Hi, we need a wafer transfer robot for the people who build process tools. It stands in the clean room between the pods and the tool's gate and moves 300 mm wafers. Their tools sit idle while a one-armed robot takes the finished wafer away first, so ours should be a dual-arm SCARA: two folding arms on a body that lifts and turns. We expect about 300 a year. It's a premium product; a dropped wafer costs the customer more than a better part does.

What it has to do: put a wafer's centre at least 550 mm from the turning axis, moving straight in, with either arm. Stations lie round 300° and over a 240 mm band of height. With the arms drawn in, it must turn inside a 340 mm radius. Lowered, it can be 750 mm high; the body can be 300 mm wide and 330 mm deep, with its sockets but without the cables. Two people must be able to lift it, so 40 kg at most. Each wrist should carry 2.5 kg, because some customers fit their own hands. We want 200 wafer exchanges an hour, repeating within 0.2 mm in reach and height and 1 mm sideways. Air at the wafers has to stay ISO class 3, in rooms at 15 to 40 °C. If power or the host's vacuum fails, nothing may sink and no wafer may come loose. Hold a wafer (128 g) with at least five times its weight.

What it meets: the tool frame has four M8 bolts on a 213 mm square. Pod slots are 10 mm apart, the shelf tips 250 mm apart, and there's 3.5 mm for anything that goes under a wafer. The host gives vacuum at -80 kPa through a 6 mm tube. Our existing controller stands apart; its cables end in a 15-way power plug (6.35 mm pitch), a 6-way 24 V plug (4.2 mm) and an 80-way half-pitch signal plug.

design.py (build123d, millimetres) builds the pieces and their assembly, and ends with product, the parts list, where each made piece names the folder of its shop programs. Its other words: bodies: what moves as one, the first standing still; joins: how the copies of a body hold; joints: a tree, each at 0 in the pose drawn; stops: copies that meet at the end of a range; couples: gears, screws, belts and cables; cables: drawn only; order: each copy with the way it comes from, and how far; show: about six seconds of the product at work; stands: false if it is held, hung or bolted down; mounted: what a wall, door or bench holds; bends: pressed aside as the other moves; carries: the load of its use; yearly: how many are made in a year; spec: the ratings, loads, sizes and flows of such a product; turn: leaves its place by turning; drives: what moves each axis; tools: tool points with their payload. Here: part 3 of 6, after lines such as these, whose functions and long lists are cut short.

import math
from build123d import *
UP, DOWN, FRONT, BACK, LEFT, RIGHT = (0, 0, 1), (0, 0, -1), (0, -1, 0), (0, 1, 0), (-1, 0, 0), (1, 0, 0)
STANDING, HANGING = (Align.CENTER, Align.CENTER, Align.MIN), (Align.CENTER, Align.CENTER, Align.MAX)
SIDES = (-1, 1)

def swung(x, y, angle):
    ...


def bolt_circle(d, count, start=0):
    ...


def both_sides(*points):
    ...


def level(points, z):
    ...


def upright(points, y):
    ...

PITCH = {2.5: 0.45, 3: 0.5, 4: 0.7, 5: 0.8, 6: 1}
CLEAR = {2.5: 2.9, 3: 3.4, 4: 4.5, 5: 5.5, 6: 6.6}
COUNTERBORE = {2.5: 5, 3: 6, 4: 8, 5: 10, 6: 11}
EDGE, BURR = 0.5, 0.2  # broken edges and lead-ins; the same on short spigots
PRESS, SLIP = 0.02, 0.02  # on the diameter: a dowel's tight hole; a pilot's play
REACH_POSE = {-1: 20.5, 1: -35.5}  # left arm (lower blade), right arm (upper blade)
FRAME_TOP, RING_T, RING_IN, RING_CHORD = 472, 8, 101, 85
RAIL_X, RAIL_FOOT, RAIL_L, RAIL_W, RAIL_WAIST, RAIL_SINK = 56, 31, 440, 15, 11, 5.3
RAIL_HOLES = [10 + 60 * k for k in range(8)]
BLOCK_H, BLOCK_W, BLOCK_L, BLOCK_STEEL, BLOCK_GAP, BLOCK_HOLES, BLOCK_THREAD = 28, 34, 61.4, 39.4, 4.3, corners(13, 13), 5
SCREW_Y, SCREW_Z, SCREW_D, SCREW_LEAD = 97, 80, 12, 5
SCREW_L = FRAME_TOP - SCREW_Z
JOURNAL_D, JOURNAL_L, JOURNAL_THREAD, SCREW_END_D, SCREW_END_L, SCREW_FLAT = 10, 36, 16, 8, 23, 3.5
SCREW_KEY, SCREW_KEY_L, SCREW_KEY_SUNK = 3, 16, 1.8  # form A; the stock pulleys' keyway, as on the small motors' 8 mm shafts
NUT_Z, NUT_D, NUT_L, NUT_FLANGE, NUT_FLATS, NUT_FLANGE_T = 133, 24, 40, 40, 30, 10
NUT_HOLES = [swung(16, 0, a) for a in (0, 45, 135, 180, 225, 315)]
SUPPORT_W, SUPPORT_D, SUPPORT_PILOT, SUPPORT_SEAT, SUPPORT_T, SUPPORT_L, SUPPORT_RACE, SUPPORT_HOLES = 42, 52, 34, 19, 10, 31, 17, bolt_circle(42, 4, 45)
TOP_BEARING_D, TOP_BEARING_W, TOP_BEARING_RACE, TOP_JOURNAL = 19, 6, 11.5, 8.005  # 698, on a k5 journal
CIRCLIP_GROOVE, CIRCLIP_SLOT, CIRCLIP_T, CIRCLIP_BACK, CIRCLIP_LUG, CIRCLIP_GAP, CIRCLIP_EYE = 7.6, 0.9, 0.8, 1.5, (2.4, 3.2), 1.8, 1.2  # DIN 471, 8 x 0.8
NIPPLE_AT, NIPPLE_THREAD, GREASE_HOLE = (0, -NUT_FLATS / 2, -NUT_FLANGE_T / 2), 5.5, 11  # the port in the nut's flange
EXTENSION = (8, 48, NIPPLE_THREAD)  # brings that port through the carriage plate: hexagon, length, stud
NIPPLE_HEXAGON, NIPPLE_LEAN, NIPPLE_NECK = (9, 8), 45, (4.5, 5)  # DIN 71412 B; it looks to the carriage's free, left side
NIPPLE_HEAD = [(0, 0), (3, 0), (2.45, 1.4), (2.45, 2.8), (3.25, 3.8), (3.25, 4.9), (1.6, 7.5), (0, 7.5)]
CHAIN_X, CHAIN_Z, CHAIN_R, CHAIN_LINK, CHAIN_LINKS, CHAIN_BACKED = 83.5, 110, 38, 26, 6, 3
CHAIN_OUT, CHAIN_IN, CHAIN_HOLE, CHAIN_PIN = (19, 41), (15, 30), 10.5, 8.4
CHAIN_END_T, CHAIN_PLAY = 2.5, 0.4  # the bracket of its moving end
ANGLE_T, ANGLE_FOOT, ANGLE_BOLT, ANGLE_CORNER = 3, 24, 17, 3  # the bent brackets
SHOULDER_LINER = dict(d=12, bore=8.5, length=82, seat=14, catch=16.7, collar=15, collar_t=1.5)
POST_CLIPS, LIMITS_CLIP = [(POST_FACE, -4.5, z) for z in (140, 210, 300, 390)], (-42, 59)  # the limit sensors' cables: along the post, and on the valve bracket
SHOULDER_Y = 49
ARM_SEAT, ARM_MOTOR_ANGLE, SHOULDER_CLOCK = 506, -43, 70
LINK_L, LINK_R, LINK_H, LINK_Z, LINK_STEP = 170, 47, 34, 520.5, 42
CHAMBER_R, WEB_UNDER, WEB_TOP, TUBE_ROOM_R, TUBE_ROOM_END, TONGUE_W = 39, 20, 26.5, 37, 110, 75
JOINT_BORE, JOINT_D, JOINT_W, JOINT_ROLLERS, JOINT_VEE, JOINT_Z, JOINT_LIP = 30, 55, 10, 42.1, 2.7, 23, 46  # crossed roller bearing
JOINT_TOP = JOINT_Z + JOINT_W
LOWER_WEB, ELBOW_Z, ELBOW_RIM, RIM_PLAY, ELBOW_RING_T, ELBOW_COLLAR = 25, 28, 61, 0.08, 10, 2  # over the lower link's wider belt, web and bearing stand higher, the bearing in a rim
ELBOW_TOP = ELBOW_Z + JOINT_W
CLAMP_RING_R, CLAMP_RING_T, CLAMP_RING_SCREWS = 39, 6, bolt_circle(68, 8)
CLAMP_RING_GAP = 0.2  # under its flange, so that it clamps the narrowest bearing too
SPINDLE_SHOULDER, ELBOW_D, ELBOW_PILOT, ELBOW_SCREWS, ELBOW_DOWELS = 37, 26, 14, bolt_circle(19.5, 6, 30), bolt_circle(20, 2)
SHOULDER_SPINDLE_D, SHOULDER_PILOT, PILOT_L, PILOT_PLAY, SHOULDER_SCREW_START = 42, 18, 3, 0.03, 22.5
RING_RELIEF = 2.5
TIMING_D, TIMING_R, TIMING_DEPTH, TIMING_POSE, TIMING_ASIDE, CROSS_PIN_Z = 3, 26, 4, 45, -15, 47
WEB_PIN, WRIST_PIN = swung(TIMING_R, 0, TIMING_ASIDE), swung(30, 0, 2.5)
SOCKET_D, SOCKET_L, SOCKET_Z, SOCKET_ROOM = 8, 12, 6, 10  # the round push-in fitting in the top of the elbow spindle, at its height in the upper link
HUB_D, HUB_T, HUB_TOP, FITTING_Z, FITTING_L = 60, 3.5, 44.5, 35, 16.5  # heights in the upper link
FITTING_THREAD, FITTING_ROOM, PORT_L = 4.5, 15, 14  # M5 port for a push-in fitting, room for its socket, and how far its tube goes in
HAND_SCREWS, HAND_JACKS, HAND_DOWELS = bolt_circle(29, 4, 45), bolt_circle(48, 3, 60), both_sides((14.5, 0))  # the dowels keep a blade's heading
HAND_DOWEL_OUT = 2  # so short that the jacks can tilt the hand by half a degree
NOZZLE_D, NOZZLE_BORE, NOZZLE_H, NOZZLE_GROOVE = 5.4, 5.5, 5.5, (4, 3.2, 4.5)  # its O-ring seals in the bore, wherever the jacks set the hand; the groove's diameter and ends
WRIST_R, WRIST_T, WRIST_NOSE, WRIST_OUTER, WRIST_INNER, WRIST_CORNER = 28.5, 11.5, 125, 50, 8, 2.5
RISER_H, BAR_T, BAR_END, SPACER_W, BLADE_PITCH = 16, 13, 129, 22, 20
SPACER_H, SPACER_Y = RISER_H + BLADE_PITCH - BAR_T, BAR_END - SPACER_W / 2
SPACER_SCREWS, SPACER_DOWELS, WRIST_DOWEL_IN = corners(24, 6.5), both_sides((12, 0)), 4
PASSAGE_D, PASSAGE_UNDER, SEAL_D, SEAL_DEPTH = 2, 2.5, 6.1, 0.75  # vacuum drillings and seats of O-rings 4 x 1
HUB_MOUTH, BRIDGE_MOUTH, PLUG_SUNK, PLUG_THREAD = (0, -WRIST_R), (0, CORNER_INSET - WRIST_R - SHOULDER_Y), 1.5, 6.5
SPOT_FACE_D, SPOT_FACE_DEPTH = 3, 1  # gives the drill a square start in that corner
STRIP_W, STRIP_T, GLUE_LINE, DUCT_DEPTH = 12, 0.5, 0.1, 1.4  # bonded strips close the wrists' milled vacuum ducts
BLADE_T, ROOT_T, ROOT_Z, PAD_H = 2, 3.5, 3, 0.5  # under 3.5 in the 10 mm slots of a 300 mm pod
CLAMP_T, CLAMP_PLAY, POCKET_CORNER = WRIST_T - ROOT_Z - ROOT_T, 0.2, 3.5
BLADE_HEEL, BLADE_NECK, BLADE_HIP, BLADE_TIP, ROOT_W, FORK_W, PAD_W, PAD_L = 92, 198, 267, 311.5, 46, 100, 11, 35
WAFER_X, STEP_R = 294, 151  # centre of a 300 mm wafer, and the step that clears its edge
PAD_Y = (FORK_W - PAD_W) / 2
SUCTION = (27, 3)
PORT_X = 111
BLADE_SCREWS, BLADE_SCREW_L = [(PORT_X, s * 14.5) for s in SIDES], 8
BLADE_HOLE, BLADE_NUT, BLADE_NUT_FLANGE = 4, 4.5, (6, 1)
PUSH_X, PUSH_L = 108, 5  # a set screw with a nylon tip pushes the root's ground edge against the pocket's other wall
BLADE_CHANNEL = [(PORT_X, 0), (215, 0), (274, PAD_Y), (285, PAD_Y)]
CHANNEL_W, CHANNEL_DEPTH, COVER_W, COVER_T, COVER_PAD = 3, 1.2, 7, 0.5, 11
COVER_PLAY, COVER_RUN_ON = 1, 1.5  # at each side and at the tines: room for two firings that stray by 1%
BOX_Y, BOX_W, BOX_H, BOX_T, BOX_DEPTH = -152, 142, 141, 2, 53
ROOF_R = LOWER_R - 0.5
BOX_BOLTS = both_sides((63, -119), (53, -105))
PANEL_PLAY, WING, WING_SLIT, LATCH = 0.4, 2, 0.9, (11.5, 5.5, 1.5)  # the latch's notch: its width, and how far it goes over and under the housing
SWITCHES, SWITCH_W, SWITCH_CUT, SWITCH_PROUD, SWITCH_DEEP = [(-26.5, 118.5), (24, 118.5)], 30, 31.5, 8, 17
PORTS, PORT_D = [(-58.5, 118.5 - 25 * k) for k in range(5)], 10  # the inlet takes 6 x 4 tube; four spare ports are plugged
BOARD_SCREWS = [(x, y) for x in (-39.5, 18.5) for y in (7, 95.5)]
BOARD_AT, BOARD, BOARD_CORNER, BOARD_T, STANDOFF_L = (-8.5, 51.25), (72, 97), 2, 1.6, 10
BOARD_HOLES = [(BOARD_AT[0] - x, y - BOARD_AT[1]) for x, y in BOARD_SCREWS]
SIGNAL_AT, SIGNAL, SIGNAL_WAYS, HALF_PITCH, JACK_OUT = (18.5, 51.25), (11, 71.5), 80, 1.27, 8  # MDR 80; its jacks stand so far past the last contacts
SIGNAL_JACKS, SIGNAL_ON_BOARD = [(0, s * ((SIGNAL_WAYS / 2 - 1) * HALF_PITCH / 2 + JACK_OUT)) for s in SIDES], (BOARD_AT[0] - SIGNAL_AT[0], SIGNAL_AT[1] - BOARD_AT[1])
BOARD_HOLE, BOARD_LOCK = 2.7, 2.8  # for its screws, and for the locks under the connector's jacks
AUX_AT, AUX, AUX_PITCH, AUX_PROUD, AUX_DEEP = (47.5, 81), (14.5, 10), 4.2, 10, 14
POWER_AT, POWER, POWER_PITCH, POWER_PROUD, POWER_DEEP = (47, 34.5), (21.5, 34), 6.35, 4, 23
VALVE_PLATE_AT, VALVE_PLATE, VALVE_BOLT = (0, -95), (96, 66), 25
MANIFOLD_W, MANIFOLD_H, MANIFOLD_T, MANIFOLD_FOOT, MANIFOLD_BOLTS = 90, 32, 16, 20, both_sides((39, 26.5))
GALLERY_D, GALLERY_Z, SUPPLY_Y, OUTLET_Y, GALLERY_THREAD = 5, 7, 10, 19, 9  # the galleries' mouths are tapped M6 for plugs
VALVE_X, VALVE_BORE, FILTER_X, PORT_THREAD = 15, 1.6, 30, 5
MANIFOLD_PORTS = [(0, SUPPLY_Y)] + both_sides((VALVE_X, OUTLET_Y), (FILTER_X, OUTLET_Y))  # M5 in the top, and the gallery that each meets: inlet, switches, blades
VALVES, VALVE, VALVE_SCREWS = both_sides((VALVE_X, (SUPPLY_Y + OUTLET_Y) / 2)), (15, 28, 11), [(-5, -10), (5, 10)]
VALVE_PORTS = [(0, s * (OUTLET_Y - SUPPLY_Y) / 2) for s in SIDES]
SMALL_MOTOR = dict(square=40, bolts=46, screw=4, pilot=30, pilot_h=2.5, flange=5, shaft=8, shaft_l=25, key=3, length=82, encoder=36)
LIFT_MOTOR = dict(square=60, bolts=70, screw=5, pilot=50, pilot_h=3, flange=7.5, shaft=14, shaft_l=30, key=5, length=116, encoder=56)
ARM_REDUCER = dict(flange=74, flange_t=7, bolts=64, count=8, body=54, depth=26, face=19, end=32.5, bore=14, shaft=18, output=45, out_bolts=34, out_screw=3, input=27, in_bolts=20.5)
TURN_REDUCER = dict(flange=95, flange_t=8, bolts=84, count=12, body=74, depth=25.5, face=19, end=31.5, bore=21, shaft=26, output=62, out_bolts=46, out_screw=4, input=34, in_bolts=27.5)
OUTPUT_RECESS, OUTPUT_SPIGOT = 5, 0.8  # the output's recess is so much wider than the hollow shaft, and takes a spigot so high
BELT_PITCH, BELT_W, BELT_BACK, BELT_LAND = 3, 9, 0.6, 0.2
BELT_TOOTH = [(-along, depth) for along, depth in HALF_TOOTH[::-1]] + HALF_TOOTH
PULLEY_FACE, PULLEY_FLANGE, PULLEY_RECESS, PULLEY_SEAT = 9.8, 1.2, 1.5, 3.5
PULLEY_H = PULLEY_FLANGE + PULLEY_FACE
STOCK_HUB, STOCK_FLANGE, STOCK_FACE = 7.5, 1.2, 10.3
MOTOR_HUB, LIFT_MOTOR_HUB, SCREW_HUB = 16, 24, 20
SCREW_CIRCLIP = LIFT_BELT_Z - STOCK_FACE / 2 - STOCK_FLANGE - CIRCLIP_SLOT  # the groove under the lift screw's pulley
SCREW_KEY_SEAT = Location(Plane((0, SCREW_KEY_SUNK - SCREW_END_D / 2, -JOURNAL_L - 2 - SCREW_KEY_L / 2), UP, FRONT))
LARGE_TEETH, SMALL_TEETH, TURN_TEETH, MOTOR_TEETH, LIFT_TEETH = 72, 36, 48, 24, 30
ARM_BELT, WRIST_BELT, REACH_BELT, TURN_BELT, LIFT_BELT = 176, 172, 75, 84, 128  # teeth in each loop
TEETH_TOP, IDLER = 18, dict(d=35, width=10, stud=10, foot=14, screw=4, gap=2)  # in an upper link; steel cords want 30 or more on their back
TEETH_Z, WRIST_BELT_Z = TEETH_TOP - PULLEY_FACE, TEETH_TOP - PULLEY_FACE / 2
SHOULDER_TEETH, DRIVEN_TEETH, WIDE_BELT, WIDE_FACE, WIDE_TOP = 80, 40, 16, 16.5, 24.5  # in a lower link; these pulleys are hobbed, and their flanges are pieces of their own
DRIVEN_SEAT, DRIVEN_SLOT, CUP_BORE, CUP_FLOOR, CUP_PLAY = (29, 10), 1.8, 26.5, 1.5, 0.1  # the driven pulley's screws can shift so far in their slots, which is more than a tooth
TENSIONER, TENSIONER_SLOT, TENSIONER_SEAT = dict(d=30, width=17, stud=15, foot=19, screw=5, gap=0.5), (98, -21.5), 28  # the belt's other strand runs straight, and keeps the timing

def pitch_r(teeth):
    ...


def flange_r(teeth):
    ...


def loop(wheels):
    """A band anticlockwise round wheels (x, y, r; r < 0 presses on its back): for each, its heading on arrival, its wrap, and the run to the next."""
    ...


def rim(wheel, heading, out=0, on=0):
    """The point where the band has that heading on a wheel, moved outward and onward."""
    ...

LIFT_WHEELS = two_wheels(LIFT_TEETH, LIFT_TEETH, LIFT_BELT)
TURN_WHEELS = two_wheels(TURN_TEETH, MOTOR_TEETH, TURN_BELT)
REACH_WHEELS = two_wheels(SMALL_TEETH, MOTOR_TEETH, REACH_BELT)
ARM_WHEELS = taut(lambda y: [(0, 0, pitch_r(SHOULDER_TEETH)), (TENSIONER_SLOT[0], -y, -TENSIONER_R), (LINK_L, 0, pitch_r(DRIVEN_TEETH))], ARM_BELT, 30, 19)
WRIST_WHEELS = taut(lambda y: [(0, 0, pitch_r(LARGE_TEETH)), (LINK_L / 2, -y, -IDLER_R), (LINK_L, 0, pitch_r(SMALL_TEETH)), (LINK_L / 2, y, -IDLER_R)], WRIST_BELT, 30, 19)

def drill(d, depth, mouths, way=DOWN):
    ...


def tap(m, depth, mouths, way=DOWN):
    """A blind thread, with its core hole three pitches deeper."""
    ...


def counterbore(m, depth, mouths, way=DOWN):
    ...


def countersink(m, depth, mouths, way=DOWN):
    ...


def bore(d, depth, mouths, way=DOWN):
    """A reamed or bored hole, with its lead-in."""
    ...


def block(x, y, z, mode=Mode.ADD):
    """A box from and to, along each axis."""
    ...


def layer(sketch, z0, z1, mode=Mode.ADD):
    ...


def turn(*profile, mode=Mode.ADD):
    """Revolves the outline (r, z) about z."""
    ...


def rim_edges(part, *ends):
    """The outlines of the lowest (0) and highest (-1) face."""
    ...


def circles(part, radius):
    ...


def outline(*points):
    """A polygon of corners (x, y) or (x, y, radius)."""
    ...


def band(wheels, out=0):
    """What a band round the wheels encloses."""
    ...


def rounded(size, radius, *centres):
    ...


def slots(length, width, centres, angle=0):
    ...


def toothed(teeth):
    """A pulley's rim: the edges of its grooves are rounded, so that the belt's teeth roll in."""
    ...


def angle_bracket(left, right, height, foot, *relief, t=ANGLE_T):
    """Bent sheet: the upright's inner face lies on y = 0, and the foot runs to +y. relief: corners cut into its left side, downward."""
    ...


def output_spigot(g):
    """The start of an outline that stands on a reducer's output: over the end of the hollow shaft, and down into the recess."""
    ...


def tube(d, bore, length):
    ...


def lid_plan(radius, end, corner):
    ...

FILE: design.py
def make_driven_pulley():
    """On the elbow spindle. It turns in its slots until the belt is taut and the arm is pinned, and is then clamped on both faces."""
    with BuildPart() as part:
        layer(toothed(DRIVEN_TEETH), 0, WIDE_FACE)
        Hole(ARM_REDUCER["bore"] / 2)
        drill(ARM_REDUCER["input"], PULLEY_RECESS, [(0, 0, WIDE_FACE)])
        drill(*DRIVEN_SEAT, [(0, 0, 0)], UP)
        for x, y in input_bolts(ARM_REDUCER):
            layer(slots(CLEAR[3] + DRIVEN_SLOT, CLEAR[3], [(x, y)], math.degrees(math.atan2(y, x)) + 90), 0, WIDE_FACE, Mode.SUBTRACT)
    return part.part


def make_driven_flange():
    """A cup in the driven pulley's seat, whose floor bridges the slots under the screws' heads; the belt lies on its brim."""
    (seat, top), brim, inner = DRIVEN_SEAT, flange_r(DRIVEN_TEETH), CUP_BORE / 2
    with BuildPart() as part:
        turn((0, top), (seat / 2 - CUP_PLAY, top), (seat / 2 - CUP_PLAY, -CUP_PLAY), (brim, -CUP_PLAY), (brim, -CUP_FLOOR), (inner, -CUP_FLOOR), (inner, top - CUP_FLOOR), (0, top - CUP_FLOOR))
        chamfer(rim_edges(part, -1), EDGE)
        Hole(ARM_REDUCER["bore"] / 2)
        drill(CLEAR[3], CUP_FLOOR, level(input_bolts(ARM_REDUCER), top))
    return part.part


def make_shoulder_spindle():
    """Centres in the reducer's output and in the lower link; the link's screws pass through it."""
    height, r, pilot = LINK_Z + WEB_UNDER - ARM_SEAT - ARM_REDUCER["face"], SHOULDER_SPINDLE_D / 2, (SHOULDER_PILOT - PILOT_PLAY) / 2
    top = height + PILOT_L
    with BuildPart() as part:
        turn(*output_spigot(ARM_REDUCER), (r, 0), (r, height), (pilot, height), (pilot, top), (0, top))
        chamfer(circles(part, r) + rim_edges(part, -1), EDGE)
        bore(SHOULDER_LINER["d"], top, [(0, 0, top)])
        drill(CLEAR[3], height, level(output_bolts(ARM_REDUCER), 0), UP)
    return part.part


def face_pulley(teeth, reducer):
    """A pulley with one flange, centred by a recess and screwed to the end of a hollow shaft."""
    with BuildPart() as part:
        Cylinder(flange_r(teeth), PULLEY_FLANGE, align=STANDING)
        layer(toothed(teeth), PULLEY_FLANGE, PULLEY_H)
        Hole(reducer["bore"] / 2)
        drill(reducer["input"], PULLEY_RECESS, [(0, 0, PULLEY_H)])
        drill(reducer["input"], PULLEY_SEAT, [(0, 0, 0)], UP)
        drill(CLEAR[3], PULLEY_H, level(input_bolts(reducer), 0), UP)
    return part.part


def make_small_pulley():
    """On the arm reducers' inputs."""
    return face_pulley(SMALL_TEETH, ARM_REDUCER)


def make_wrist_pulley():
    with BuildPart() as part:
        add(face_pulley(LARGE_TEETH, ARM_REDUCER))
        bore(TIMING_D + SLIP, PULLEY_H, level([WRIST_PIN], 0), UP)
    return part.part


def make_turn_pulley():
    return face_pulley(TURN_TEETH, TURN_REDUCER)


def flanged_spacer(teeth, height):
    """Clamps the bearing's inner ring, and is the upper flange of a pulley with so many teeth."""
    with BuildPart() as part:
        add(tube(SPINDLE_SHOULDER + 1, JOINT_BORE + 0.1, height))
        add(tube(2 * flange_r(teeth), JOINT_BORE + 0.1, PULLEY_FLANGE))
    return part.part


def make_elbow_spacer():
    return flanged_spacer(DRIVEN_TEETH, ELBOW_Z - WIDE_TOP)


def make_wrist_flange():
    with BuildPart() as part:
        add(flanged_spacer(LARGE_TEETH, JOINT_Z - TEETH_TOP))
        drill(TIMING_D + 1, PULLEY_FLANGE, level([WRIST_PIN], 0), UP)
    return part.part


def spindle(pulley, bearing, *upper):
    """The pulley's pilot, the bearing's seat, its shoulder and the rotary fitting's port, by the heights of the pulley's and the bearing's top in the link; upper carries the outline on."""
    end, pilot, seat = pulley - PULLEY_RECESS + 0.2, (ARM_REDUCER["input"] - PILOT_PLAY) / 2, JOINT_BORE / 2
    turn((0, end), (pilot - BURR, end), (pilot, end + BURR), (pilot, pulley + 0.5), (seat - EDGE, pulley + 0.5), (seat, pulley + 1.5), (seat, bearing), (SPINDLE_SHOULDER / 2, bearing), *upper)
    tap(3, 6, level(input_bolts(ARM_REDUCER), end), UP)
    drill(FITTING_ROOM, FITTING_Z, [(0, 0, 0)], UP)
    tap(5, FITTING_THREAD, [(0, 0, FITTING_Z)], UP)


def nozzle(z):
    """The end of an outline: the spigot that takes the vacuum into the next plate."""
    r, (groove, low, high) = NOZZLE_D / 2, NOZZLE_GROOVE
    return (r, z), (r, z + low), (groove / 2, z + low), (groove / 2, z + high), (r, z + high), (r, z + NOZZLE_H - BURR), (r - BURR, z + NOZZLE_H), (0, z + NOZZLE_H)


def make_elbow_spindle():
    top, collar, pilot = LINK_STEP + WEB_UNDER, ELBOW_TOP + ELBOW_COLLAR, (ELBOW_PILOT - PILOT_PLAY) / 2
    with BuildPart() as part:
        spindle(WIDE_TOP, ELBOW_TOP, (SPINDLE_SHOULDER / 2, collar), (ELBOW_D / 2, collar), (ELBOW_D / 2, top), (pilot, top), (pilot, top + PILOT_L), (0, top + PILOT_L))
        chamfer(rim_edges(part, -1), EDGE)
        drill(SOCKET_ROOM, top, [(0, 0, LINK_STEP + SOCKET_Z)], UP)
        drill(5 - PITCH[5], top, [(0, 0, 0)], UP)
        tap(5, FITTING_THREAD, [(0, 0, LINK_STEP + SOCKET_Z)])
        tap(3, 7, level(ELBOW_SCREWS, top))
        bore(3 - PRESS, WRIST_DOWEL_IN + 1, level(ELBOW_DOWELS, top))
        for x, y in [swung(1, 0, 2 * s * TIMING_POSE) for s in SIDES]:
            bore(TIMING_D + SLIP, TIMING_DEPTH, [(x * ELBOW_D / 2, y * ELBOW_D / 2, CROSS_PIN_Z)], (-x, -y, 0))
    return part.part


def make_wrist_spindle():
    with BuildPart() as part:
        spindle(TEETH_TOP, JOINT_TOP, (SPINDLE_SHOULDER / 2, HUB_TOP - HUB_T), (HUB_D / 2, HUB_TOP - HUB_T), (HUB_D / 2, HUB_TOP - EDGE), (HUB_D / 2 - EDGE, HUB_TOP), *nozzle(HUB_TOP))
        Hole(PASSAGE_D / 2)
        tap(3, 7.5, level(HAND_SCREWS, HUB_TOP))
        bore(3 + SLIP, WRIST_DOWEL_IN + 1, level(HAND_DOWELS, HUB_TOP))
        bore(TIMING_D + SLIP, HUB_T, [(TIMING_R, 0, HUB_TOP)])
    return part.part


def clamp_ring(t, timing, *section):
    """A flange so thick on the link's top, which clamps the bearing's outer ring. It has a timing hole for each arm; section carries the outline on, down its bore and under it."""
    turn((CLAMP_RING_R, CLAMP_RING_GAP), (CLAMP_RING_R, t - EDGE), (CLAMP_RING_R - EDGE, t), *section)
    counterbore(2.5, t, level(CLAMP_RING_SCREWS, t))
    bore(TIMING_D + SLIP, TIMING_DEPTH, level(timing, t))


def make_wrist_ring():
    inner, lip, spigot, under = SPINDLE_SHOULDER / 2 + 0.5, JOINT_LIP / 2, (JOINT_D - PILOT_PLAY) / 2, JOINT_TOP - LINK_H
    with BuildPart() as part:
        clamp_ring(CLAMP_RING_T, [swung(TIMING_R, 0, s * TIMING_POSE) for s in SIDES],
                   (inner, CLAMP_RING_T), (inner, RING_RELIEF), (lip, RING_RELIEF), (lip, under), (spigot, under), (spigot, CLAMP_RING_GAP))
    return part.part


def make_elbow_pulley():
    """Stands still on the lower link, centred on its rim, and reaches up into the upper one."""
    low, top, under = LINK_STEP + TEETH_Z - LINK_H, LINK_STEP + TEETH_TOP - LINK_H, ELBOW_TOP - LINK_H
    inner, neck, lip, recess = ELBOW_D / 2 + 0.5, flange_r(SMALL_TEETH), JOINT_LIP / 2, (ELBOW_RIM + RIM_PLAY) / 2
    with BuildPart() as part:
        clamp_ring(ELBOW_RING_T, [swung(*WEB_PIN, 2 * s * TIMING_POSE) for s in SIDES], (neck, ELBOW_RING_T), (neck, low), (inner, low),
                   (inner, under + RING_RELIEF), (lip, under + RING_RELIEF), (lip, under), (recess, under), (recess, CLAMP_RING_GAP))
        layer(toothed(SMALL_TEETH), low, top)
        Hole(inner)
        bore(TIMING_D + SLIP, neck, [(neck, 0, CROSS_PIN_Z - LINK_H)], LEFT)
    return part.part


# ======== Hands


def sealed_port(x, y, z, depth, way=DOWN):
    drill(PASSAGE_D, depth, [(x, y, z)], way)
    drill(SEAL_D, SEAL_DEPTH, [(x, y, z)], way)


def passage(mouth, way, length):
    """A deep drilling to just past its crossing, tapped for a plug."""
    drill(PASSAGE_D, length + PASSAGE_D + 1, [Vector(mouth) - Vector(way)], way)
    drill(2.5, PLUG_THREAD + 1, [Vector(mouth) - Vector(way)], way)


def hand_holes(t, dowel_hole):
    counterbore(3, t, level(HAND_SCREWS, t))
    drill(4, t, level(HAND_JACKS, t))
    bore(dowel_hole, 2 * WRIST_DOWEL_IN - HAND_DOWEL_OUT + 1, level(HAND_DOWELS, 0), UP)
    bore(NOZZLE_BORE, NOZZLE_H + EDGE, [(0, 0, 0)], UP)


def between(start, end, width):
    with BuildSketch() as sketch:
        SlotCenterPoint((Vector(start) + Vector(end)) / 2, end, width)
    return sketch.sketch


def vacuum_duct(start, end, face, way):
    """Milled that way into the face at that height, with the recess for its strip."""
    for width, depth in ((STRIP_W + 3 * GLUE_LINE, STRIP_T + GLUE_LINE), (CHANNEL_W, DUCT_DEPTH)):
        layer(between(start, end, width), *sorted((face, face + way[2] * depth)), Mode.SUBTRACT)


def strip(length):
    with BuildPart() as part:
        layer(between((0, 0), (length, 0), STRIP_W), 0, STRIP_T)
    return part.part


def make_hub_strip():
    return strip(SHOULDER_Y)


def make_wrist_strip():
    return strip(PORT_X)


def spacer_holes(t, outer, way):
    counterbore(3, t, [(x, SPACER_Y + y, outer) for x, y in SPACER_SCREWS], way)
    bore(3 + SLIP, WRIST_DOWEL_IN + 1, [(x, SPACER_Y + y, t - outer) for x, y in SPACER_DOWELS], -Vector(way))


def wrist(side, end, end_corner):
    """The L-shaped plate that brings a blade onto the centreline, which lies to that side of the wrist's axis."""
    middle, near, far = side * SHOULDER_Y, side * (SHOULDER_Y - WRIST_R), side * (SHOULDER_Y + WRIST_R)
    with BuildPart() as part:
        layer(outline((WRIST_R, end, *end_corner), (WRIST_R, near, WRIST_INNER), (WRIST_NOSE, near, WRIST_CORNER), (WRIST_NOSE, far, WRIST_CORNER),
                      (-WRIST_R, far, WRIST_OUTER), (-WRIST_R, end, *end_corner)), 0, WRIST_T)
        if not end:
            Cylinder(WRIST_R, WRIST_T, align=STANDING)
        chamfer(rim_edges(part, 0, -1), EDGE)
        layer(rounded((2 * (WRIST_NOSE - BLADE_HEEL), ROOT_W + CLAMP_PLAY), POCKET_CORNER, (WRIST_NOSE, middle - CLAMP_PLAY / 2)), ROOT_Z, WRIST_T, Mode.SUBTRACT)
        for d, depth in ((BLADE_NUT, ROOT_Z), (BLADE_NUT_FLANGE[0] + EDGE, BLADE_NUT_FLANGE[1])):
            drill(d, depth, [(x, middle + y, 0) for x, y in BLADE_SCREWS], UP)
        drill(3, WRIST_R, [(PUSH_X, middle, ROOT_Z + ROOT_T / 2)], FRONT)
        sealed_port(PORT_X, middle, ROOT_Z, ROOT_Z)
        vacuum_duct((0, middle), (PORT_X, middle), 0, UP)
    return part.part

def make_lower_wrist():
    with BuildPart() as part:
        add(wrist(1, 0, ()))
        hand_holes(WRIST_T, 3 + SLIP)
        vacuum_duct((0, 0), (0, SHOULDER_Y), WRIST_T, DOWN)
        drill(PASSAGE_D, WRIST_T, [(0, y, 0) for y in (0, SHOULDER_Y)], UP)
    return part.part


def make_upper_wrist():
    mouth = Vector(*BRIDGE_MOUTH, WRIST_T - PASSAGE_UNDER)
    with BuildPart() as part:
        add(wrist(-1, BAR_END, (WRIST_CORNER,)))
        spacer_holes(WRIST_T, WRIST_T, DOWN)
        drill(SPOT_FACE_D, 2 * SPOT_FACE_DEPTH, [mouth + SPOT_FACE_DEPTH * Vector(BACK)], FRONT)
        passage(mouth, BACK, SPACER_Y - mouth.Y)
        drill(PASSAGE_D, WRIST_T - PASSAGE_UNDER, [(0, y, 0) for y in (-SHOULDER_Y, SPACER_Y)], UP)
    return part.part


def make_wrist_riser():
    """Lifts the lower wrist over the other arm's wrist bar."""
    with BuildPart() as part:
        turn((0, 0), (WRIST_R, 0), (WRIST_R, RISER_H), *nozzle(RISER_H))
        Hole(PASSAGE_D / 2)
        drill(CLEAR[3], RISER_H, level(HAND_SCREWS, RISER_H))
        bore(3 - PRESS, RISER_H, level(HAND_DOWELS, RISER_H))
        bore(NOZZLE_BORE, NOZZLE_H + EDGE, [(0, 0, 0)], UP)
    return part.part


def make_wrist_bar():
    with BuildPart() as part:
        layer(Rot(0, 0, 90) * lid_plan(WRIST_R, BAR_END, WRIST_CORNER), 0, BAR_T)
        chamfer(rim_edges(part, 0, -1), EDGE)
        hand_holes(BAR_T, 3 - PRESS)
        drill(PASSAGE_D, BAR_T - PASSAGE_UNDER, [(0, 0, 0)], UP)
        spacer_holes(BAR_T, 0, UP)
        passage((*HUB_MOUTH, BAR_T - PASSAGE_UNDER), BACK, WRIST_R + SPACER_Y)
        drill(PASSAGE_D, PASSAGE_UNDER, [(0, SPACER_Y, BAR_T)])
    return part.part


def make_wrist_spacer():
    with BuildPart() as part:
        x, y = WRIST_R, SPACER_W / 2
        layer(outline((-x, -y), (x, -y), (x, y, WRIST_CORNER), (-x, y, WRIST_CORNER)), 0, SPACER_H)
        for z, way in ((0, UP), (SPACER_H, DOWN)):
            tap(3, 9, level(SPACER_SCREWS, z), way)
            sealed_port(0, 0, z, SPACER_H, way)
        bore(3 - PRESS, SPACER_H, level(SPACER_DOWELS, SPACER_H))
    return part.part


def channel_plan(width, pad, run_on=0):
    """The channel's two branches, with a round pad at the port; they run on so far at the tines."""
    *points, (end, _) = BLADE_CHANNEL
    with BuildSketch() as sketch:
        for s in SIDES:
            for (x, y), (x2, y2) in zip(points, points[1:] + [(end + run_on, PAD_Y)]):
                add(between((x, s * y), (x2, s * y2), width))
        with Locations(points[0]):
            Circle(pad / 2)
    return sketch.sketch


def make_blade():
    tine_end, gap = BLADE_TIP - PAD_W / 2, FORK_W / 2 - PAD_W
    half = [(BLADE_HEEL, -ROOT_W / 2, POCKET_CORNER + 1), (BLADE_NECK, -ROOT_W / 2, 20), (BLADE_HIP, -FORK_W / 2, 20), (tine_end, -FORK_W / 2)]
    pads = [(BLADE_TIP - PAD_L / 2, s * PAD_Y) for s in SIDES]
    with BuildPart() as part:
        layer(outline(*half, *[(p[0], -p[1], *p[2:]) for p in half[::-1]]), 0, ROOT_T)
        drill(2 * STEP_R, ROOT_T - BLADE_T, [(WAFER_X, 0, ROOT_T)])
        layer(slots(4 * gap, 2 * gap, [(WAFER_X + gap, 0)]), 0, ROOT_T, Mode.SUBTRACT)
        layer(slots(PAD_L, PAD_W, pads), 0, BLADE_T + PAD_H)
        layer(slots(*SUCTION, pads), BLADE_T, ROOT_T, Mode.SUBTRACT)
        layer(channel_plan(COVER_W + 2 * COVER_PLAY, COVER_PAD + 2 * COVER_PLAY, 2 * COVER_RUN_ON), 0, COVER_T + GLUE_LINE, Mode.SUBTRACT)
        layer(channel_plan(CHANNEL_W, CHANNEL_W + COVER_PLAY), 0, CHANNEL_DEPTH, Mode.SUBTRACT)
        drill(PASSAGE_D, ROOT_T, [(BLADE_CHANNEL[-1][0], s * PAD_Y, 0) for s in SIDES], UP)
        drill(BLADE_HOLE, ROOT_T, level(BLADE_SCREWS, 0), UP)
    return part.part


def make_channel_cover():
    """Blade and cover are bonded lying on one flat, so that they are flush and the glue line takes up the rest."""
    with BuildPart() as part:
        layer(channel_plan(COVER_W, COVER_PAD, COVER_RUN_ON), 0, COVER_T)
        drill(PASSAGE_D, COVER_T, [(PORT_X, 0, 0)], UP)
    return part.part


def make_blade_clamp():
    """Lies on the blade's root, flush in the wrist's nose."""
    heel, half = BLADE_HEEL + CLAMP_PLAY, ROOT_W / 2 - CLAMP_PLAY
    with BuildPart() as part:
        layer(outline((heel, -half, POCKET_CORNER), (WRIST_NOSE, -half), (WRIST_NOSE, half), (heel, half, POCKET_CORNER)), 0, CLAMP_T)
        chamfer(rim_edges(part, -1), BURR)
        for d, depth in ((CLEAR[3], CLAMP_T), (COUNTERBORE[3], WRIST_T - BLADE_SCREW_L)):
            drill(d, depth, level(BLADE_SCREWS, CLAMP_T))
    return part.part


# ======== Connector box


def make_connector_box():
    """The panel, with both sides bent back; roof and floor are welded in."""
    a, b = BOX_W / 2, BOX_W / 2 - BOX_T
    section = outline((-a, -BOX_DEPTH), (-b, -BOX_DEPTH), (-b, -BOX_T, BOX_T), (b, -BOX_T, BOX_T), (b, -BOX_DEPTH), (a, -BOX_DEPTH), (a, 0, 2 * BOX_T), (-a, 0, 2 * BOX_T))
    with BuildPart() as part:
        extrude(Plane.XZ * section, amount=BOX_H, dir=BACK)
        drill(PORT_D, BOX_T, level(PORTS, 0))
        countersink(2.5, BOX_T, level(BOARD_SCREWS, 0))
        with BuildSketch():
            for at, size in [(at, (SWITCH_CUT, SWITCH_CUT)) for at in SWITCHES] + [(SIGNAL_AT, SIGNAL), (AUX_AT, AUX), (POWER_AT, POWER)]:
                with Locations(at):
                    Rectangle(size[0] + PANEL_PLAY, size[1] + PANEL_PLAY)
            with Locations(POWER_AT):  # room for the housings' wings and the plug's latch
                Rectangle(POWER[0] + 2 * WING + PANEL_PLAY, POWER[1] - 8)
                Rectangle(LATCH[0], POWER[1] / 2 + LATCH[1], align=(Align.CENTER, Align.MIN))
                Rectangle(LATCH[0], POWER[1] / 2 + LATCH[2], align=(Align.CENTER, Align.MAX))
            with Locations(AUX_AT):
                Rectangle(AUX[0] + 2 * WING + PANEL_PLAY, AUX[1] - 2)
        extrude(amount=-BOX_T, mode=Mode.SUBTRACT)
    return part.part


def box_plan():
    """What the panel and its sides enclose, seen from above; the origin is on the column's axis."""
    half, front, back = BOX_W / 2 - BOX_T, BOX_Y + BOX_T, BOX_Y + BOX_DEPTH
    return outline((-half, front, BOX_T), (half, front, BOX_T), (half, back), (-half, back))


def make_box_roof():
    with BuildPart() as part:
        layer(box_plan(), 0, BOX_T)
        drill(2 * ROOF_R, BOX_T, [(0, 0, 0)], UP)  # it follows the cover
    return part.part


def make_box_floor():
    with BuildPart() as part:
        layer(box_plan(), 0, BOX_T)
        drill(CLEAR[4], BOX_T, level(BOX_BOLTS, 0), UP)
    return part.part


def make_interface_board():
    """Its top, with the parts, looks away from the panel."""
    with BuildPart() as part:
        layer(rounded(BOARD, BOARD_CORNER), 0, BOARD_T)
        drill(BOARD_HOLE, BOARD_T, level(BOARD_HOLES, 0), UP)
        drill(BOARD_LOCK, BOARD_T, [(SIGNAL_ON_BOARD[0] + x, SIGNAL_ON_BOARD[1] + y, 0) for x, y in SIGNAL_JACKS], UP)
    return part.part


def make_valve_bracket():
    with BuildPart() as part:
        angle_bracket(-VALVE_PLATE[0] / 2, VALVE_PLATE[0] / 2, VALVE_PLATE[1], ANGLE_FOOT)
        drill(CLEAR[4], ANGLE_T, level(both_sides((VALVE_BOLT, ANGLE_BOLT)), 0), UP)
        drill(CLEAR[4], ANGLE_T, upright([(x, MANIFOLD_FOOT + y) for x, y in MANIFOLD_BOLTS] + [LIMITS_CLIP], 0), FRONT)
    return part.part


def on_valves(points):
    return [(x + a, y + b) for x, y in VALVES for a, b in points]


def make_vacuum_manifold():
    """One gallery feeds both valves; from each valve a short one leads to its switch's port and its blade's."""
    half = MANIFOLD_W / 2
    with BuildPart() as part:
        block((-half, half), (0, MANIFOLD_H), (0, MANIFOLD_T))
        chamfer(part.edges().filter_by(Axis.Z), EDGE)
        for s in SIDES:
            supply, outlet, inward = (s * half, SUPPLY_Y, GALLERY_Z), (s * half, OUTLET_Y, GALLERY_Z), (-s, 0, 0)
            drill(GALLERY_D, half, [supply], inward)
            drill(GALLERY_D, half - VALVE_X + GALLERY_D, [outlet], inward)
            drill(6, GALLERY_THREAD, [supply, outlet], inward)
        for x, y in MANIFOLD_PORTS:
            drill(5 - PITCH[5], MANIFOLD_H - y, [(x, MANIFOLD_H, GALLERY_Z)], FRONT)
            drill(5, PORT_THREAD, [(x, MANIFOLD_H, GALLERY_Z)], FRONT)
        for x, y in on_valves(VALVE_PORTS):
            sealed_port(x, y, MANIFOLD_T, MANIFOLD_T - GALLERY_Z)
        tap(2.5, 6, level(on_valves(VALVE_SCREWS), MANIFOLD_T))
        drill(CLEAR[4], MANIFOLD_T, level(MANIFOLD_BOLTS, MANIFOLD_T))
    return part.part


# ======== Bought: drives, bearings and guides


def motor_bolts(m):
    return bolt_circle(m["bolts"], 4, 45)


def motor_plugs(m):
    """Where the power and the encoder cable leave."""
    return [(0, 0.65 * m["square"], z) for z in (-0.55 * m["length"], 0.45 * m["encoder"] - m["length"])]


def motor_case(m):
    with BuildPart() as part:
        Box(m["square"], m["square"], m["length"] - 0.3 * m["encoder"], align=HANGING)
        chamfer(part.edges().filter_by(Axis.Z), 0.06 * m["square"])
        Box(m["encoder"], m["encoder"], m["length"], align=HANGING)
        drill(2 * CLEAR[m["screw"]] + BURR, m["length"], level(motor_bolts(m), -m["flange"]))  # room for the screws
        drill(CLEAR[m["screw"]], m["flange"], level(motor_bolts(m), 0))
        Cylinder((m["pilot"] - SLIP) / 2, m["pilot_h"], align=STANDING)
        with Locations(*motor_plugs(m)):
            Box(0.3 * m["square"], 0.3 * m["square"], 0.2 * m["encoder"], align=(Align.CENTER, Align.MAX, Align.CENTER))
        drill(m["shaft"] + 0.2, m["pilot_h"] + 0.8 * m["length"], [(0, 0, m["pilot_h"])])
    return part.part


def motor_shaft(m):
    with BuildPart() as part:
        turn((0, -0.75 * m["length"]), (m["shaft"] / 2, -0.75 * m["length"]), (m["shaft"] / 2, m["shaft_l"]), (0, m["shaft_l"]))
        chamfer(rim_edges(part, -1), EDGE)
        block((-m["key"] / 2, m["key"] / 2), (0, m["shaft"] / 2 + 0.4 * m["key"]), (0.28 * m["shaft_l"], 0.88 * m["shaft_l"]))
    return part.part


def make_servo_case():
    return motor_case(SMALL_MOTOR)


def make_servo_shaft():
    return motor_shaft(SMALL_MOTOR)


def make_lift_motor_case():
    return motor_case(LIFT_MOTOR)


def make_lift_motor_shaft():
    return motor_shaft(LIFT_MOTOR)


def flange_bolts(g, start=0):
    return bolt_circle(g["bolts"], g["count"], start)


def output_bolts(g, start=0):
    return bolt_circle(g["out_bolts"], 8, start)


def input_bolts(g):
    return bolt_circle(g["in_bolts"], 6)


def reducer_housing(g):
    r, top = (g["body"] - SLIP) / 2, g["face"] - 1
    with BuildPart() as part:
        turn((0, -g["depth"]), (r, -g["depth"]), (r, top), (0, top))
        chamfer(rim_edges(part, 0, -1), 0.8)
        Cylinder(g["flange"] / 2, g["flange_t"], align=STANDING)
        drill(3.5, g["flange_t"], level(flange_bolts(g), 0), UP)
        drill(g["output"] + 0.9, g["face"], [(0, 0, 2)], UP)  # the output turns in here, on its rollers
        Hole(g["shaft"] / 2 + 0.45)
    return part.part


def reducer_output(g):
    r = (g["output"] - SLIP) / 2
    with BuildPart() as part:
        turn((0, 2.3), (r, 2.3), (r, g["face"]), (0, g["face"]))
        chamfer(rim_edges(part, 0, -1), EDGE)
        drill(g["out_screw"], 1.5 * g["out_screw"], level(output_bolts(g), g["face"]))
        drill(g["shaft"] + OUTPUT_RECESS, 1, [(0, 0, g["face"])])
        Hole(g["shaft"] / 2 + 0.45)
    return part.part


def reducer_input(g):
    with BuildPart() as part:
        step = -g["depth"] - 0.4
        turn((g["bore"] / 2, -g["end"]), (g["input"] / 2, -g["end"]), (g["input"] / 2, step), (g["shaft"] / 2, step), (g["shaft"] / 2, g["face"] + 1), (g["bore"] / 2, g["face"] + 1))
        drill(3, 4.5, level(input_bolts(g), -g["end"]), UP)
    return part.part


def make_arm_reducer_housing():
    return reducer_housing(ARM_REDUCER)


def make_arm_reducer_output():
    return reducer_output(ARM_REDUCER)


def make_arm_reducer_input():
    return reducer_input(ARM_REDUCER)


def make_turn_reducer_housing():
    return reducer_housing(TURN_REDUCER)


def make_turn_reducer_output():
    return reducer_output(TURN_REDUCER)


def make_turn_reducer_input():
    return reducer_input(TURN_REDUCER)


def stock_pulley(teeth, hub, bore, key):
    """The hub's end lies on z = 0, its set screw along x, its keyway along y."""
    top = STOCK_HUB + STOCK_FLANGE + STOCK_FACE
    with BuildPart() as part:
        Cylinder(hub / 2, STOCK_HUB, align=STANDING)
        layer(toothed(teeth), STOCK_HUB, top)
        with Locations((0, 0, STOCK_HUB), (0, 0, top)):
            Cylinder(flange_r(teeth), STOCK_FLANGE, align=STANDING)
        Hole(bore / 2)
        drill(4, hub, [(0, 0, STOCK_HUB / 2)], RIGHT)
        block((-key / 2, key / 2), (0, bore / 2 + 0.46 * key), (0, top + STOCK_FLANGE), Mode.SUBTRACT)
    return part.part


def make_motor_pulley():
    return stock_pulley(MOTOR_TEETH, MOTOR_HUB, SMALL_MOTOR["shaft"], SMALL_MOTOR["key"])


def make_lift_motor_pulley():
    return stock_pulley(LIFT_TEETH, LIFT_MOTOR_HUB, LIFT_MOTOR["shaft"], LIFT_MOTOR["key"])


def make_lift_screw_pulley():
    return stock_pulley(LIFT_TEETH, SCREW_HUB, SCREW_END_D, SCREW_KEY)


def belt(wheels, teeth, phase=0, width=BELT_W):
    """A tooth lies phase degrees past the first wheel's -x side."""
    path = loop(wheels)
    start = wheels[0][2] * ((math.radians(270 + phase) - path[0][0]) % math.tau)

    def point(s, out):
        for wheel, (heading, wrap, run) in zip(wheels, path):
            arc = wheel[2] * wrap
            if s < arc + run + 1e-6:
                return rim(wheel, heading + min(s, arc) / wheel[2], out, max(s - arc, 0))
            s -= arc + run

    inside = [point((start + k * BELT_PITCH + along) % (teeth * BELT_PITCH), -BELT_LAND - depth) for k in range(teeth) for along, depth in BELT_TOOTH]
    with BuildPart() as part:
        layer(Face(band(wheels, BELT_BACK).face().outer_wire(), [Wire.make_polygon(level(inside, 0))]), -width / 2, width / 2)
    return part.part


def make_lift_belt():
    return belt(LIFT_WHEELS, LIFT_BELT)


def make_turn_belt():
    return belt(TURN_WHEELS, TURN_BELT)


def make_reach_belt():
    return belt(REACH_WHEELS, REACH_BELT)


def shoulder_phase(s):
    """The shoulder pulley's angle in the lower link of the left (-1) or right (1) arm."""
    return s * (SHOULDER_CLOCK - 90 + REACH_POSE[s])


def driven_phase(s):
    """The angle in its slots to which the belt's straight strand brings the driven pulley."""
    (heading, _, _), _, (_, _, strand) = loop(ARM_WHEELS)
    tangent, tooth = math.degrees(heading) - 90, 360 / DRIVEN_TEETH
    groove = tangent + math.degrees(strand / pitch_r(DRIVEN_TEETH)) + (shoulder_phase(s) - tangent) * SHOULDER_TEETH / DRIVEN_TEETH
    return math.remainder(groove + 2 * s * (90 - REACH_POSE[s]), tooth)


def make_left_arm_belt():
    return belt(ARM_WHEELS, ARM_BELT, shoulder_phase(-1), WIDE_BELT)


def make_right_arm_belt():
    return belt(ARM_WHEELS, ARM_BELT, shoulder_phase(1), WIDE_BELT)


def make_left_wrist_belt():
    return belt(WRIST_WHEELS, WRIST_BELT, -REACH_POSE[-1])


def make_right_wrist_belt():
    return belt(WRIST_WHEELS, WRIST_BELT, REACH_POSE[1])


def idler_stud(width, stud, foot, screw, gap, **_):
    """Hangs from z = 0; its roller runs that gap lower."""
    low, top = -gap - width - 0.1, 0.1 - gap
    with BuildPart() as part:
        turn((screw / 2, 0), (foot / 2, 0), (foot / 2, top), (stud / 2, top), (stud / 2, low), (foot / 2, low), (foot / 2, low - 1), (screw / 2, low - 1))
    return part.part


def idler_roller(d, width, stud, **_):
    return tube(d, stud + 0.1, width)


def make_idler_stud():
    return idler_stud(**IDLER)


def make_idler_roller():
    return idler_roller(**IDLER)


def make_tensioner_stud():
    return idler_stud(**TENSIONER)


def make_tensioner_roller():
    return idler_roller(**TENSIONER)


def make_joint_bearing_outer():
    race, c = JOINT_ROLLERS / 2 + 0.25, JOINT_W / 2
    with BuildPart() as part:
        turn((race, 0), (JOINT_D / 2, 0), (JOINT_D / 2, JOINT_W), (race, JOINT_W), (race, c + JOINT_VEE), (race + JOINT_VEE, c), (race, c - JOINT_VEE))
        chamfer(rim_edges(part, 0, -1), EDGE)
    return part.part


def make_joint_bearing_inner():
    p, c = JOINT_ROLLERS / 2, JOINT_W / 2
    with BuildPart() as part:
        turn((JOINT_BORE / 2, 0), (p - 0.25, 0), (p - 0.25, c - JOINT_VEE), (p, c - JOINT_VEE), (p + JOINT_VEE, c), (p, c + JOINT_VEE), (p - 0.25, c + JOINT_VEE), (p - 0.25, JOINT_W), (JOINT_BORE / 2, JOINT_W))
    return part.part


def rail_section(play):
    w, n, h = RAIL_W / 2 + play, RAIL_WAIST / 2 + play, RAIL_W
    half = [(w, -play), (w, 0.45 * h), (n, 0.58 * h), (n, 0.68 * h), (w, 0.8 * h), (w, 0.95 * h + play), (w - 0.05 * h, h + play)]
    return Plane.YZ * outline(*half, *[(-y, z) for y, z in half[::-1]])


def make_guide_rail():
    with BuildPart() as part:
        extrude(rail_section(0), amount=RAIL_L, dir=RIGHT)
        drill(CLEAR[4], RAIL_W, [(x, 0, RAIL_W) for x in RAIL_HOLES])
        drill(7.5, RAIL_SINK, [(x, 0, RAIL_W) for x in RAIL_HOLES])
    return part.part


def grease_nipple(flats, foot, size):
    """A hexagon on z = 0, and the cone head that the grease gun grips, at that share of the DIN 71412 size."""
    with BuildPart() as part:
        with BuildSketch():
            RegularPolygon(flats / 2, 6, major_radius=False, rotation=30)
        extrude(amount=foot)
        turn(*[(size * r, foot + size * z) for r, z in NIPPLE_HEAD])
    return part.part


def make_grease_nipple():
    (flats, body), (root, neck) = NIPPLE_HEXAGON, NIPPLE_NECK
    top = neck + NIPPLE_HEAD[-1][1]
    with BuildPart() as head:
        turn(*NIPPLE_HEAD[:2], *[(r, neck + z) for r, z in NIPPLE_HEAD[1:]])
        drill(2, 1, [(0, 0, top)])
        with Locations((0, 0, top - 0.9)):
            Sphere(0.9)  # the ball that closes it
    with BuildPart() as part:
        with BuildSketch():
            RegularPolygon(flats / 2, 6, major_radius=False, rotation=30)
        extrude(amount=body)
        turn(*shank(6, NIPPLE_THREAD), (3, 0), (0, 0))
        add(Pos(0, 0, root) * Rot(0, NIPPLE_LEAN, 0) * head.part)
        drill(2.5, NIPPLE_THREAD + root, [(0, 0, root)])
    return part.part


def make_grease_extension():
    with BuildPart() as part:
        add(hexagon_post(6, *EXTENSION))
        Hole(1.25)
    return part.part


def make_guide_block():
    with BuildPart() as part:
        with Locations((0, 0, BLOCK_GAP)):
            Box(BLOCK_STEEL, BLOCK_W, BLOCK_H - BLOCK_GAP, align=STANDING)
            Box(BLOCK_L, BLOCK_W - 1, BLOCK_H - BLOCK_GAP - 1, align=STANDING)  # end caps with wipers
        extrude(rail_section(0.15), amount=BLOCK_L, both=True, mode=Mode.SUBTRACT)
        drill(4, BLOCK_THREAD, level(BLOCK_HOLES, BLOCK_H))
        add(Plane((BLOCK_L / 2, 0, BLOCK_H - 7), z_dir=RIGHT) * grease_nipple(5, 1.5, 0.5))
    return part.part


def make_ball_screw():
    end, low = SCREW_END_D / 2, -JOURNAL_L - SCREW_END_L
    with BuildPart() as part:
        turn((0, low), (end, low), (end, -JOURNAL_L), (JOURNAL_D / 2, -JOURNAL_L), (JOURNAL_D / 2, 0), (SCREW_D / 2, 0), (SCREW_D / 2, SCREW_L - EDGE), (SCREW_D / 2 - EDGE, SCREW_L),
             (TOP_JOURNAL / 2, SCREW_L), (TOP_JOURNAL / 2, SCREW_L + RING_T), (0, SCREW_L + RING_T))
        chamfer(rim_edges(part, 0, -1), EDGE)
        block((SCREW_FLAT, end), (-end, end), (low, -JOURNAL_L), Mode.SUBTRACT)
        extrude(SCREW_KEY_SEAT * slots(SCREW_KEY_L, SCREW_KEY, [(0, 0)]), amount=SCREW_KEY, mode=Mode.SUBTRACT)
        for z in (SCREW_CIRCLIP - SCREW_Z, SCREW_L + TOP_BEARING_W):
            add(Pos(0, 0, z) * tube(SCREW_D, CIRCLIP_GROOVE, CIRCLIP_SLOT), mode=Mode.SUBTRACT)
    return part.part


def make_screw_key():
    with BuildPart() as part:
        layer(slots(SCREW_KEY_L, SCREW_KEY, [(0, 0)]), 0, SCREW_KEY)
        chamfer(rim_edges(part, 0, -1), BURR)
    return part.part


def make_ball_nut():
    with BuildPart() as part:
        Cylinder(NUT_FLANGE / 2, NUT_FLANGE_T, align=HANGING)
        Box(NUT_FLANGE, NUT_FLATS, NUT_FLANGE_T, align=HANGING, mode=Mode.INTERSECT)
        Cylinder(NUT_D / 2, NUT_L - NUT_FLANGE_T, align=STANDING)
        chamfer(rim_edges(part, -1), 0.8)
        Hole(SCREW_D / 2 + 0.2)
        drill(CLEAR[4], NUT_FLANGE_T, level(NUT_HOLES, 0))
        drill(6, NIPPLE_THREAD + 1.5, [NIPPLE_AT], BACK)
        drill(2.5, NUT_FLATS / 2, [NIPPLE_AT], BACK)
    return part.part


def make_screw_support_housing():
    with BuildPart() as part:
        with Locations((0, 0, -SUPPORT_SEAT)):
            Cylinder(SUPPORT_D / 2, SUPPORT_T, align=HANGING)
            Box(SUPPORT_W, SUPPORT_W, SUPPORT_T, align=HANGING, mode=Mode.INTERSECT)
            Cylinder((SUPPORT_PILOT - SLIP) / 2, SUPPORT_SEAT - 2, align=STANDING)
        Hole(SUPPORT_RACE / 2 + 0.05)
        drill(CLEAR[4], SUPPORT_T, level(SUPPORT_HOLES, -SUPPORT_SEAT))
    return part.part


def make_screw_support_inner():
    with BuildPart() as part:
        Cylinder(SUPPORT_RACE / 2, SUPPORT_L, align=HANGING)
        Hole(JOURNAL_D / 2)
    return part.part


def make_top_bearing_inner():
    return tube(TOP_BEARING_RACE, SCREW_END_D, TOP_BEARING_W)


def make_top_bearing_outer():
    return tube(TOP_BEARING_D, TOP_BEARING_RACE + 0.1, TOP_BEARING_W)


def make_drag_chain():
    """The fixed end lies on z = 0, both runs go to +x."""
    run, middle = CHAIN_LINKS * CHAIN_LINK, CHAIN_OUT[0] / 2 + CHAIN_R
    with BuildPart() as part:
        for (high, wide), mode in ((CHAIN_OUT, Mode.ADD), (CHAIN_IN, Mode.SUBTRACT)):
            with BuildSketch(Plane.XZ):
                with Locations((0, middle)):
                    SlotCenterToCenter(2 * run, 2 * CHAIN_R + high)
                    SlotCenterToCenter(2 * run, 2 * CHAIN_R - high, mode=Mode.SUBTRACT)
                split(bisect_by=Plane.YZ.offset(-CHAIN_LINK))
            extrude(amount=wide / 2, both=True, mode=mode)
        with Locations(*[(CHAIN_LINK * (k + 0.5), 0, middle) for k in range(CHAIN_LINKS)]):  # windows between the cross bars
            Box(0.55 * CHAIN_LINK, CHAIN_IN[1], 2 * middle, mode=Mode.SUBTRACT)
        with Locations(*[Pos(run, 0, middle) * Rot(0, 45 * k - 67.5, 0) * Pos(CHAIN_R, 0, 0) for k in range(4)]):
            Box(1.5 * CHAIN_OUT[0], CHAIN_IN[1], 0.45 * CHAIN_LINK, mode=Mode.SUBTRACT)
        for s in SIDES:  # the links' pins
            drill(CHAIN_PIN, 0.8, [(CHAIN_LINK * k, s * CHAIN_OUT[1] / 2, middle + t * CHAIN_R) for k in range(CHAIN_LINKS + 1) for t in SIDES], (0, -s, 0))
        with Locations((-CHAIN_LINK / 2, 0, middle)):  # the fixed end's bracket is open
            Box(CHAIN_LINK, CHAIN_IN[1], 2 * CHAIN_R, mode=Mode.SUBTRACT)
        block((-CHAIN_LINK, -CHAIN_PIN), (-CHAIN_OUT[1], CHAIN_OUT[1]), (middle, 2 * middle), Mode.SUBTRACT)
        drill(CLEAR[4], middle, [(-CHAIN_LINK / 2, s * CHAIN_HOLE, 0) for s in SIDES], UP)
    return part.part


def make_chain_end():
    """The bracket of the chain's moving end lies on z = 0; the last link's pins sit in the eyes of its cheeks, on x = 0."""
    inner, eye = CHAIN_OUT[1] / 2 + CHAIN_PLAY, CHAIN_END_T + CHAIN_PLAY + CHAIN_OUT[0] / 2
    outer, top = inner + CHAIN_END_T - EDGE, eye + CHAIN_OUT[0] / 2
    with BuildPart() as part:
        extrude(Plane.XZ * outline((-CHAIN_LINK, 0), (CHAIN_PIN, 0), (CHAIN_PIN, top, CHAIN_PIN), (-CHAIN_LINK, top, CHAIN_PIN)), amount=outer, both=True)
        block((-CHAIN_LINK, CHAIN_PIN), (-inner, inner), (CHAIN_END_T, top), Mode.SUBTRACT)
        drill(CHAIN_PIN, 2 * outer, [(0, outer, eye)], FRONT)
        countersink(4, CHAIN_END_T, [(-CHAIN_LINK / 2, s * CHAIN_HOLE, CHAIN_END_T) for s in SIDES])
    return part.part
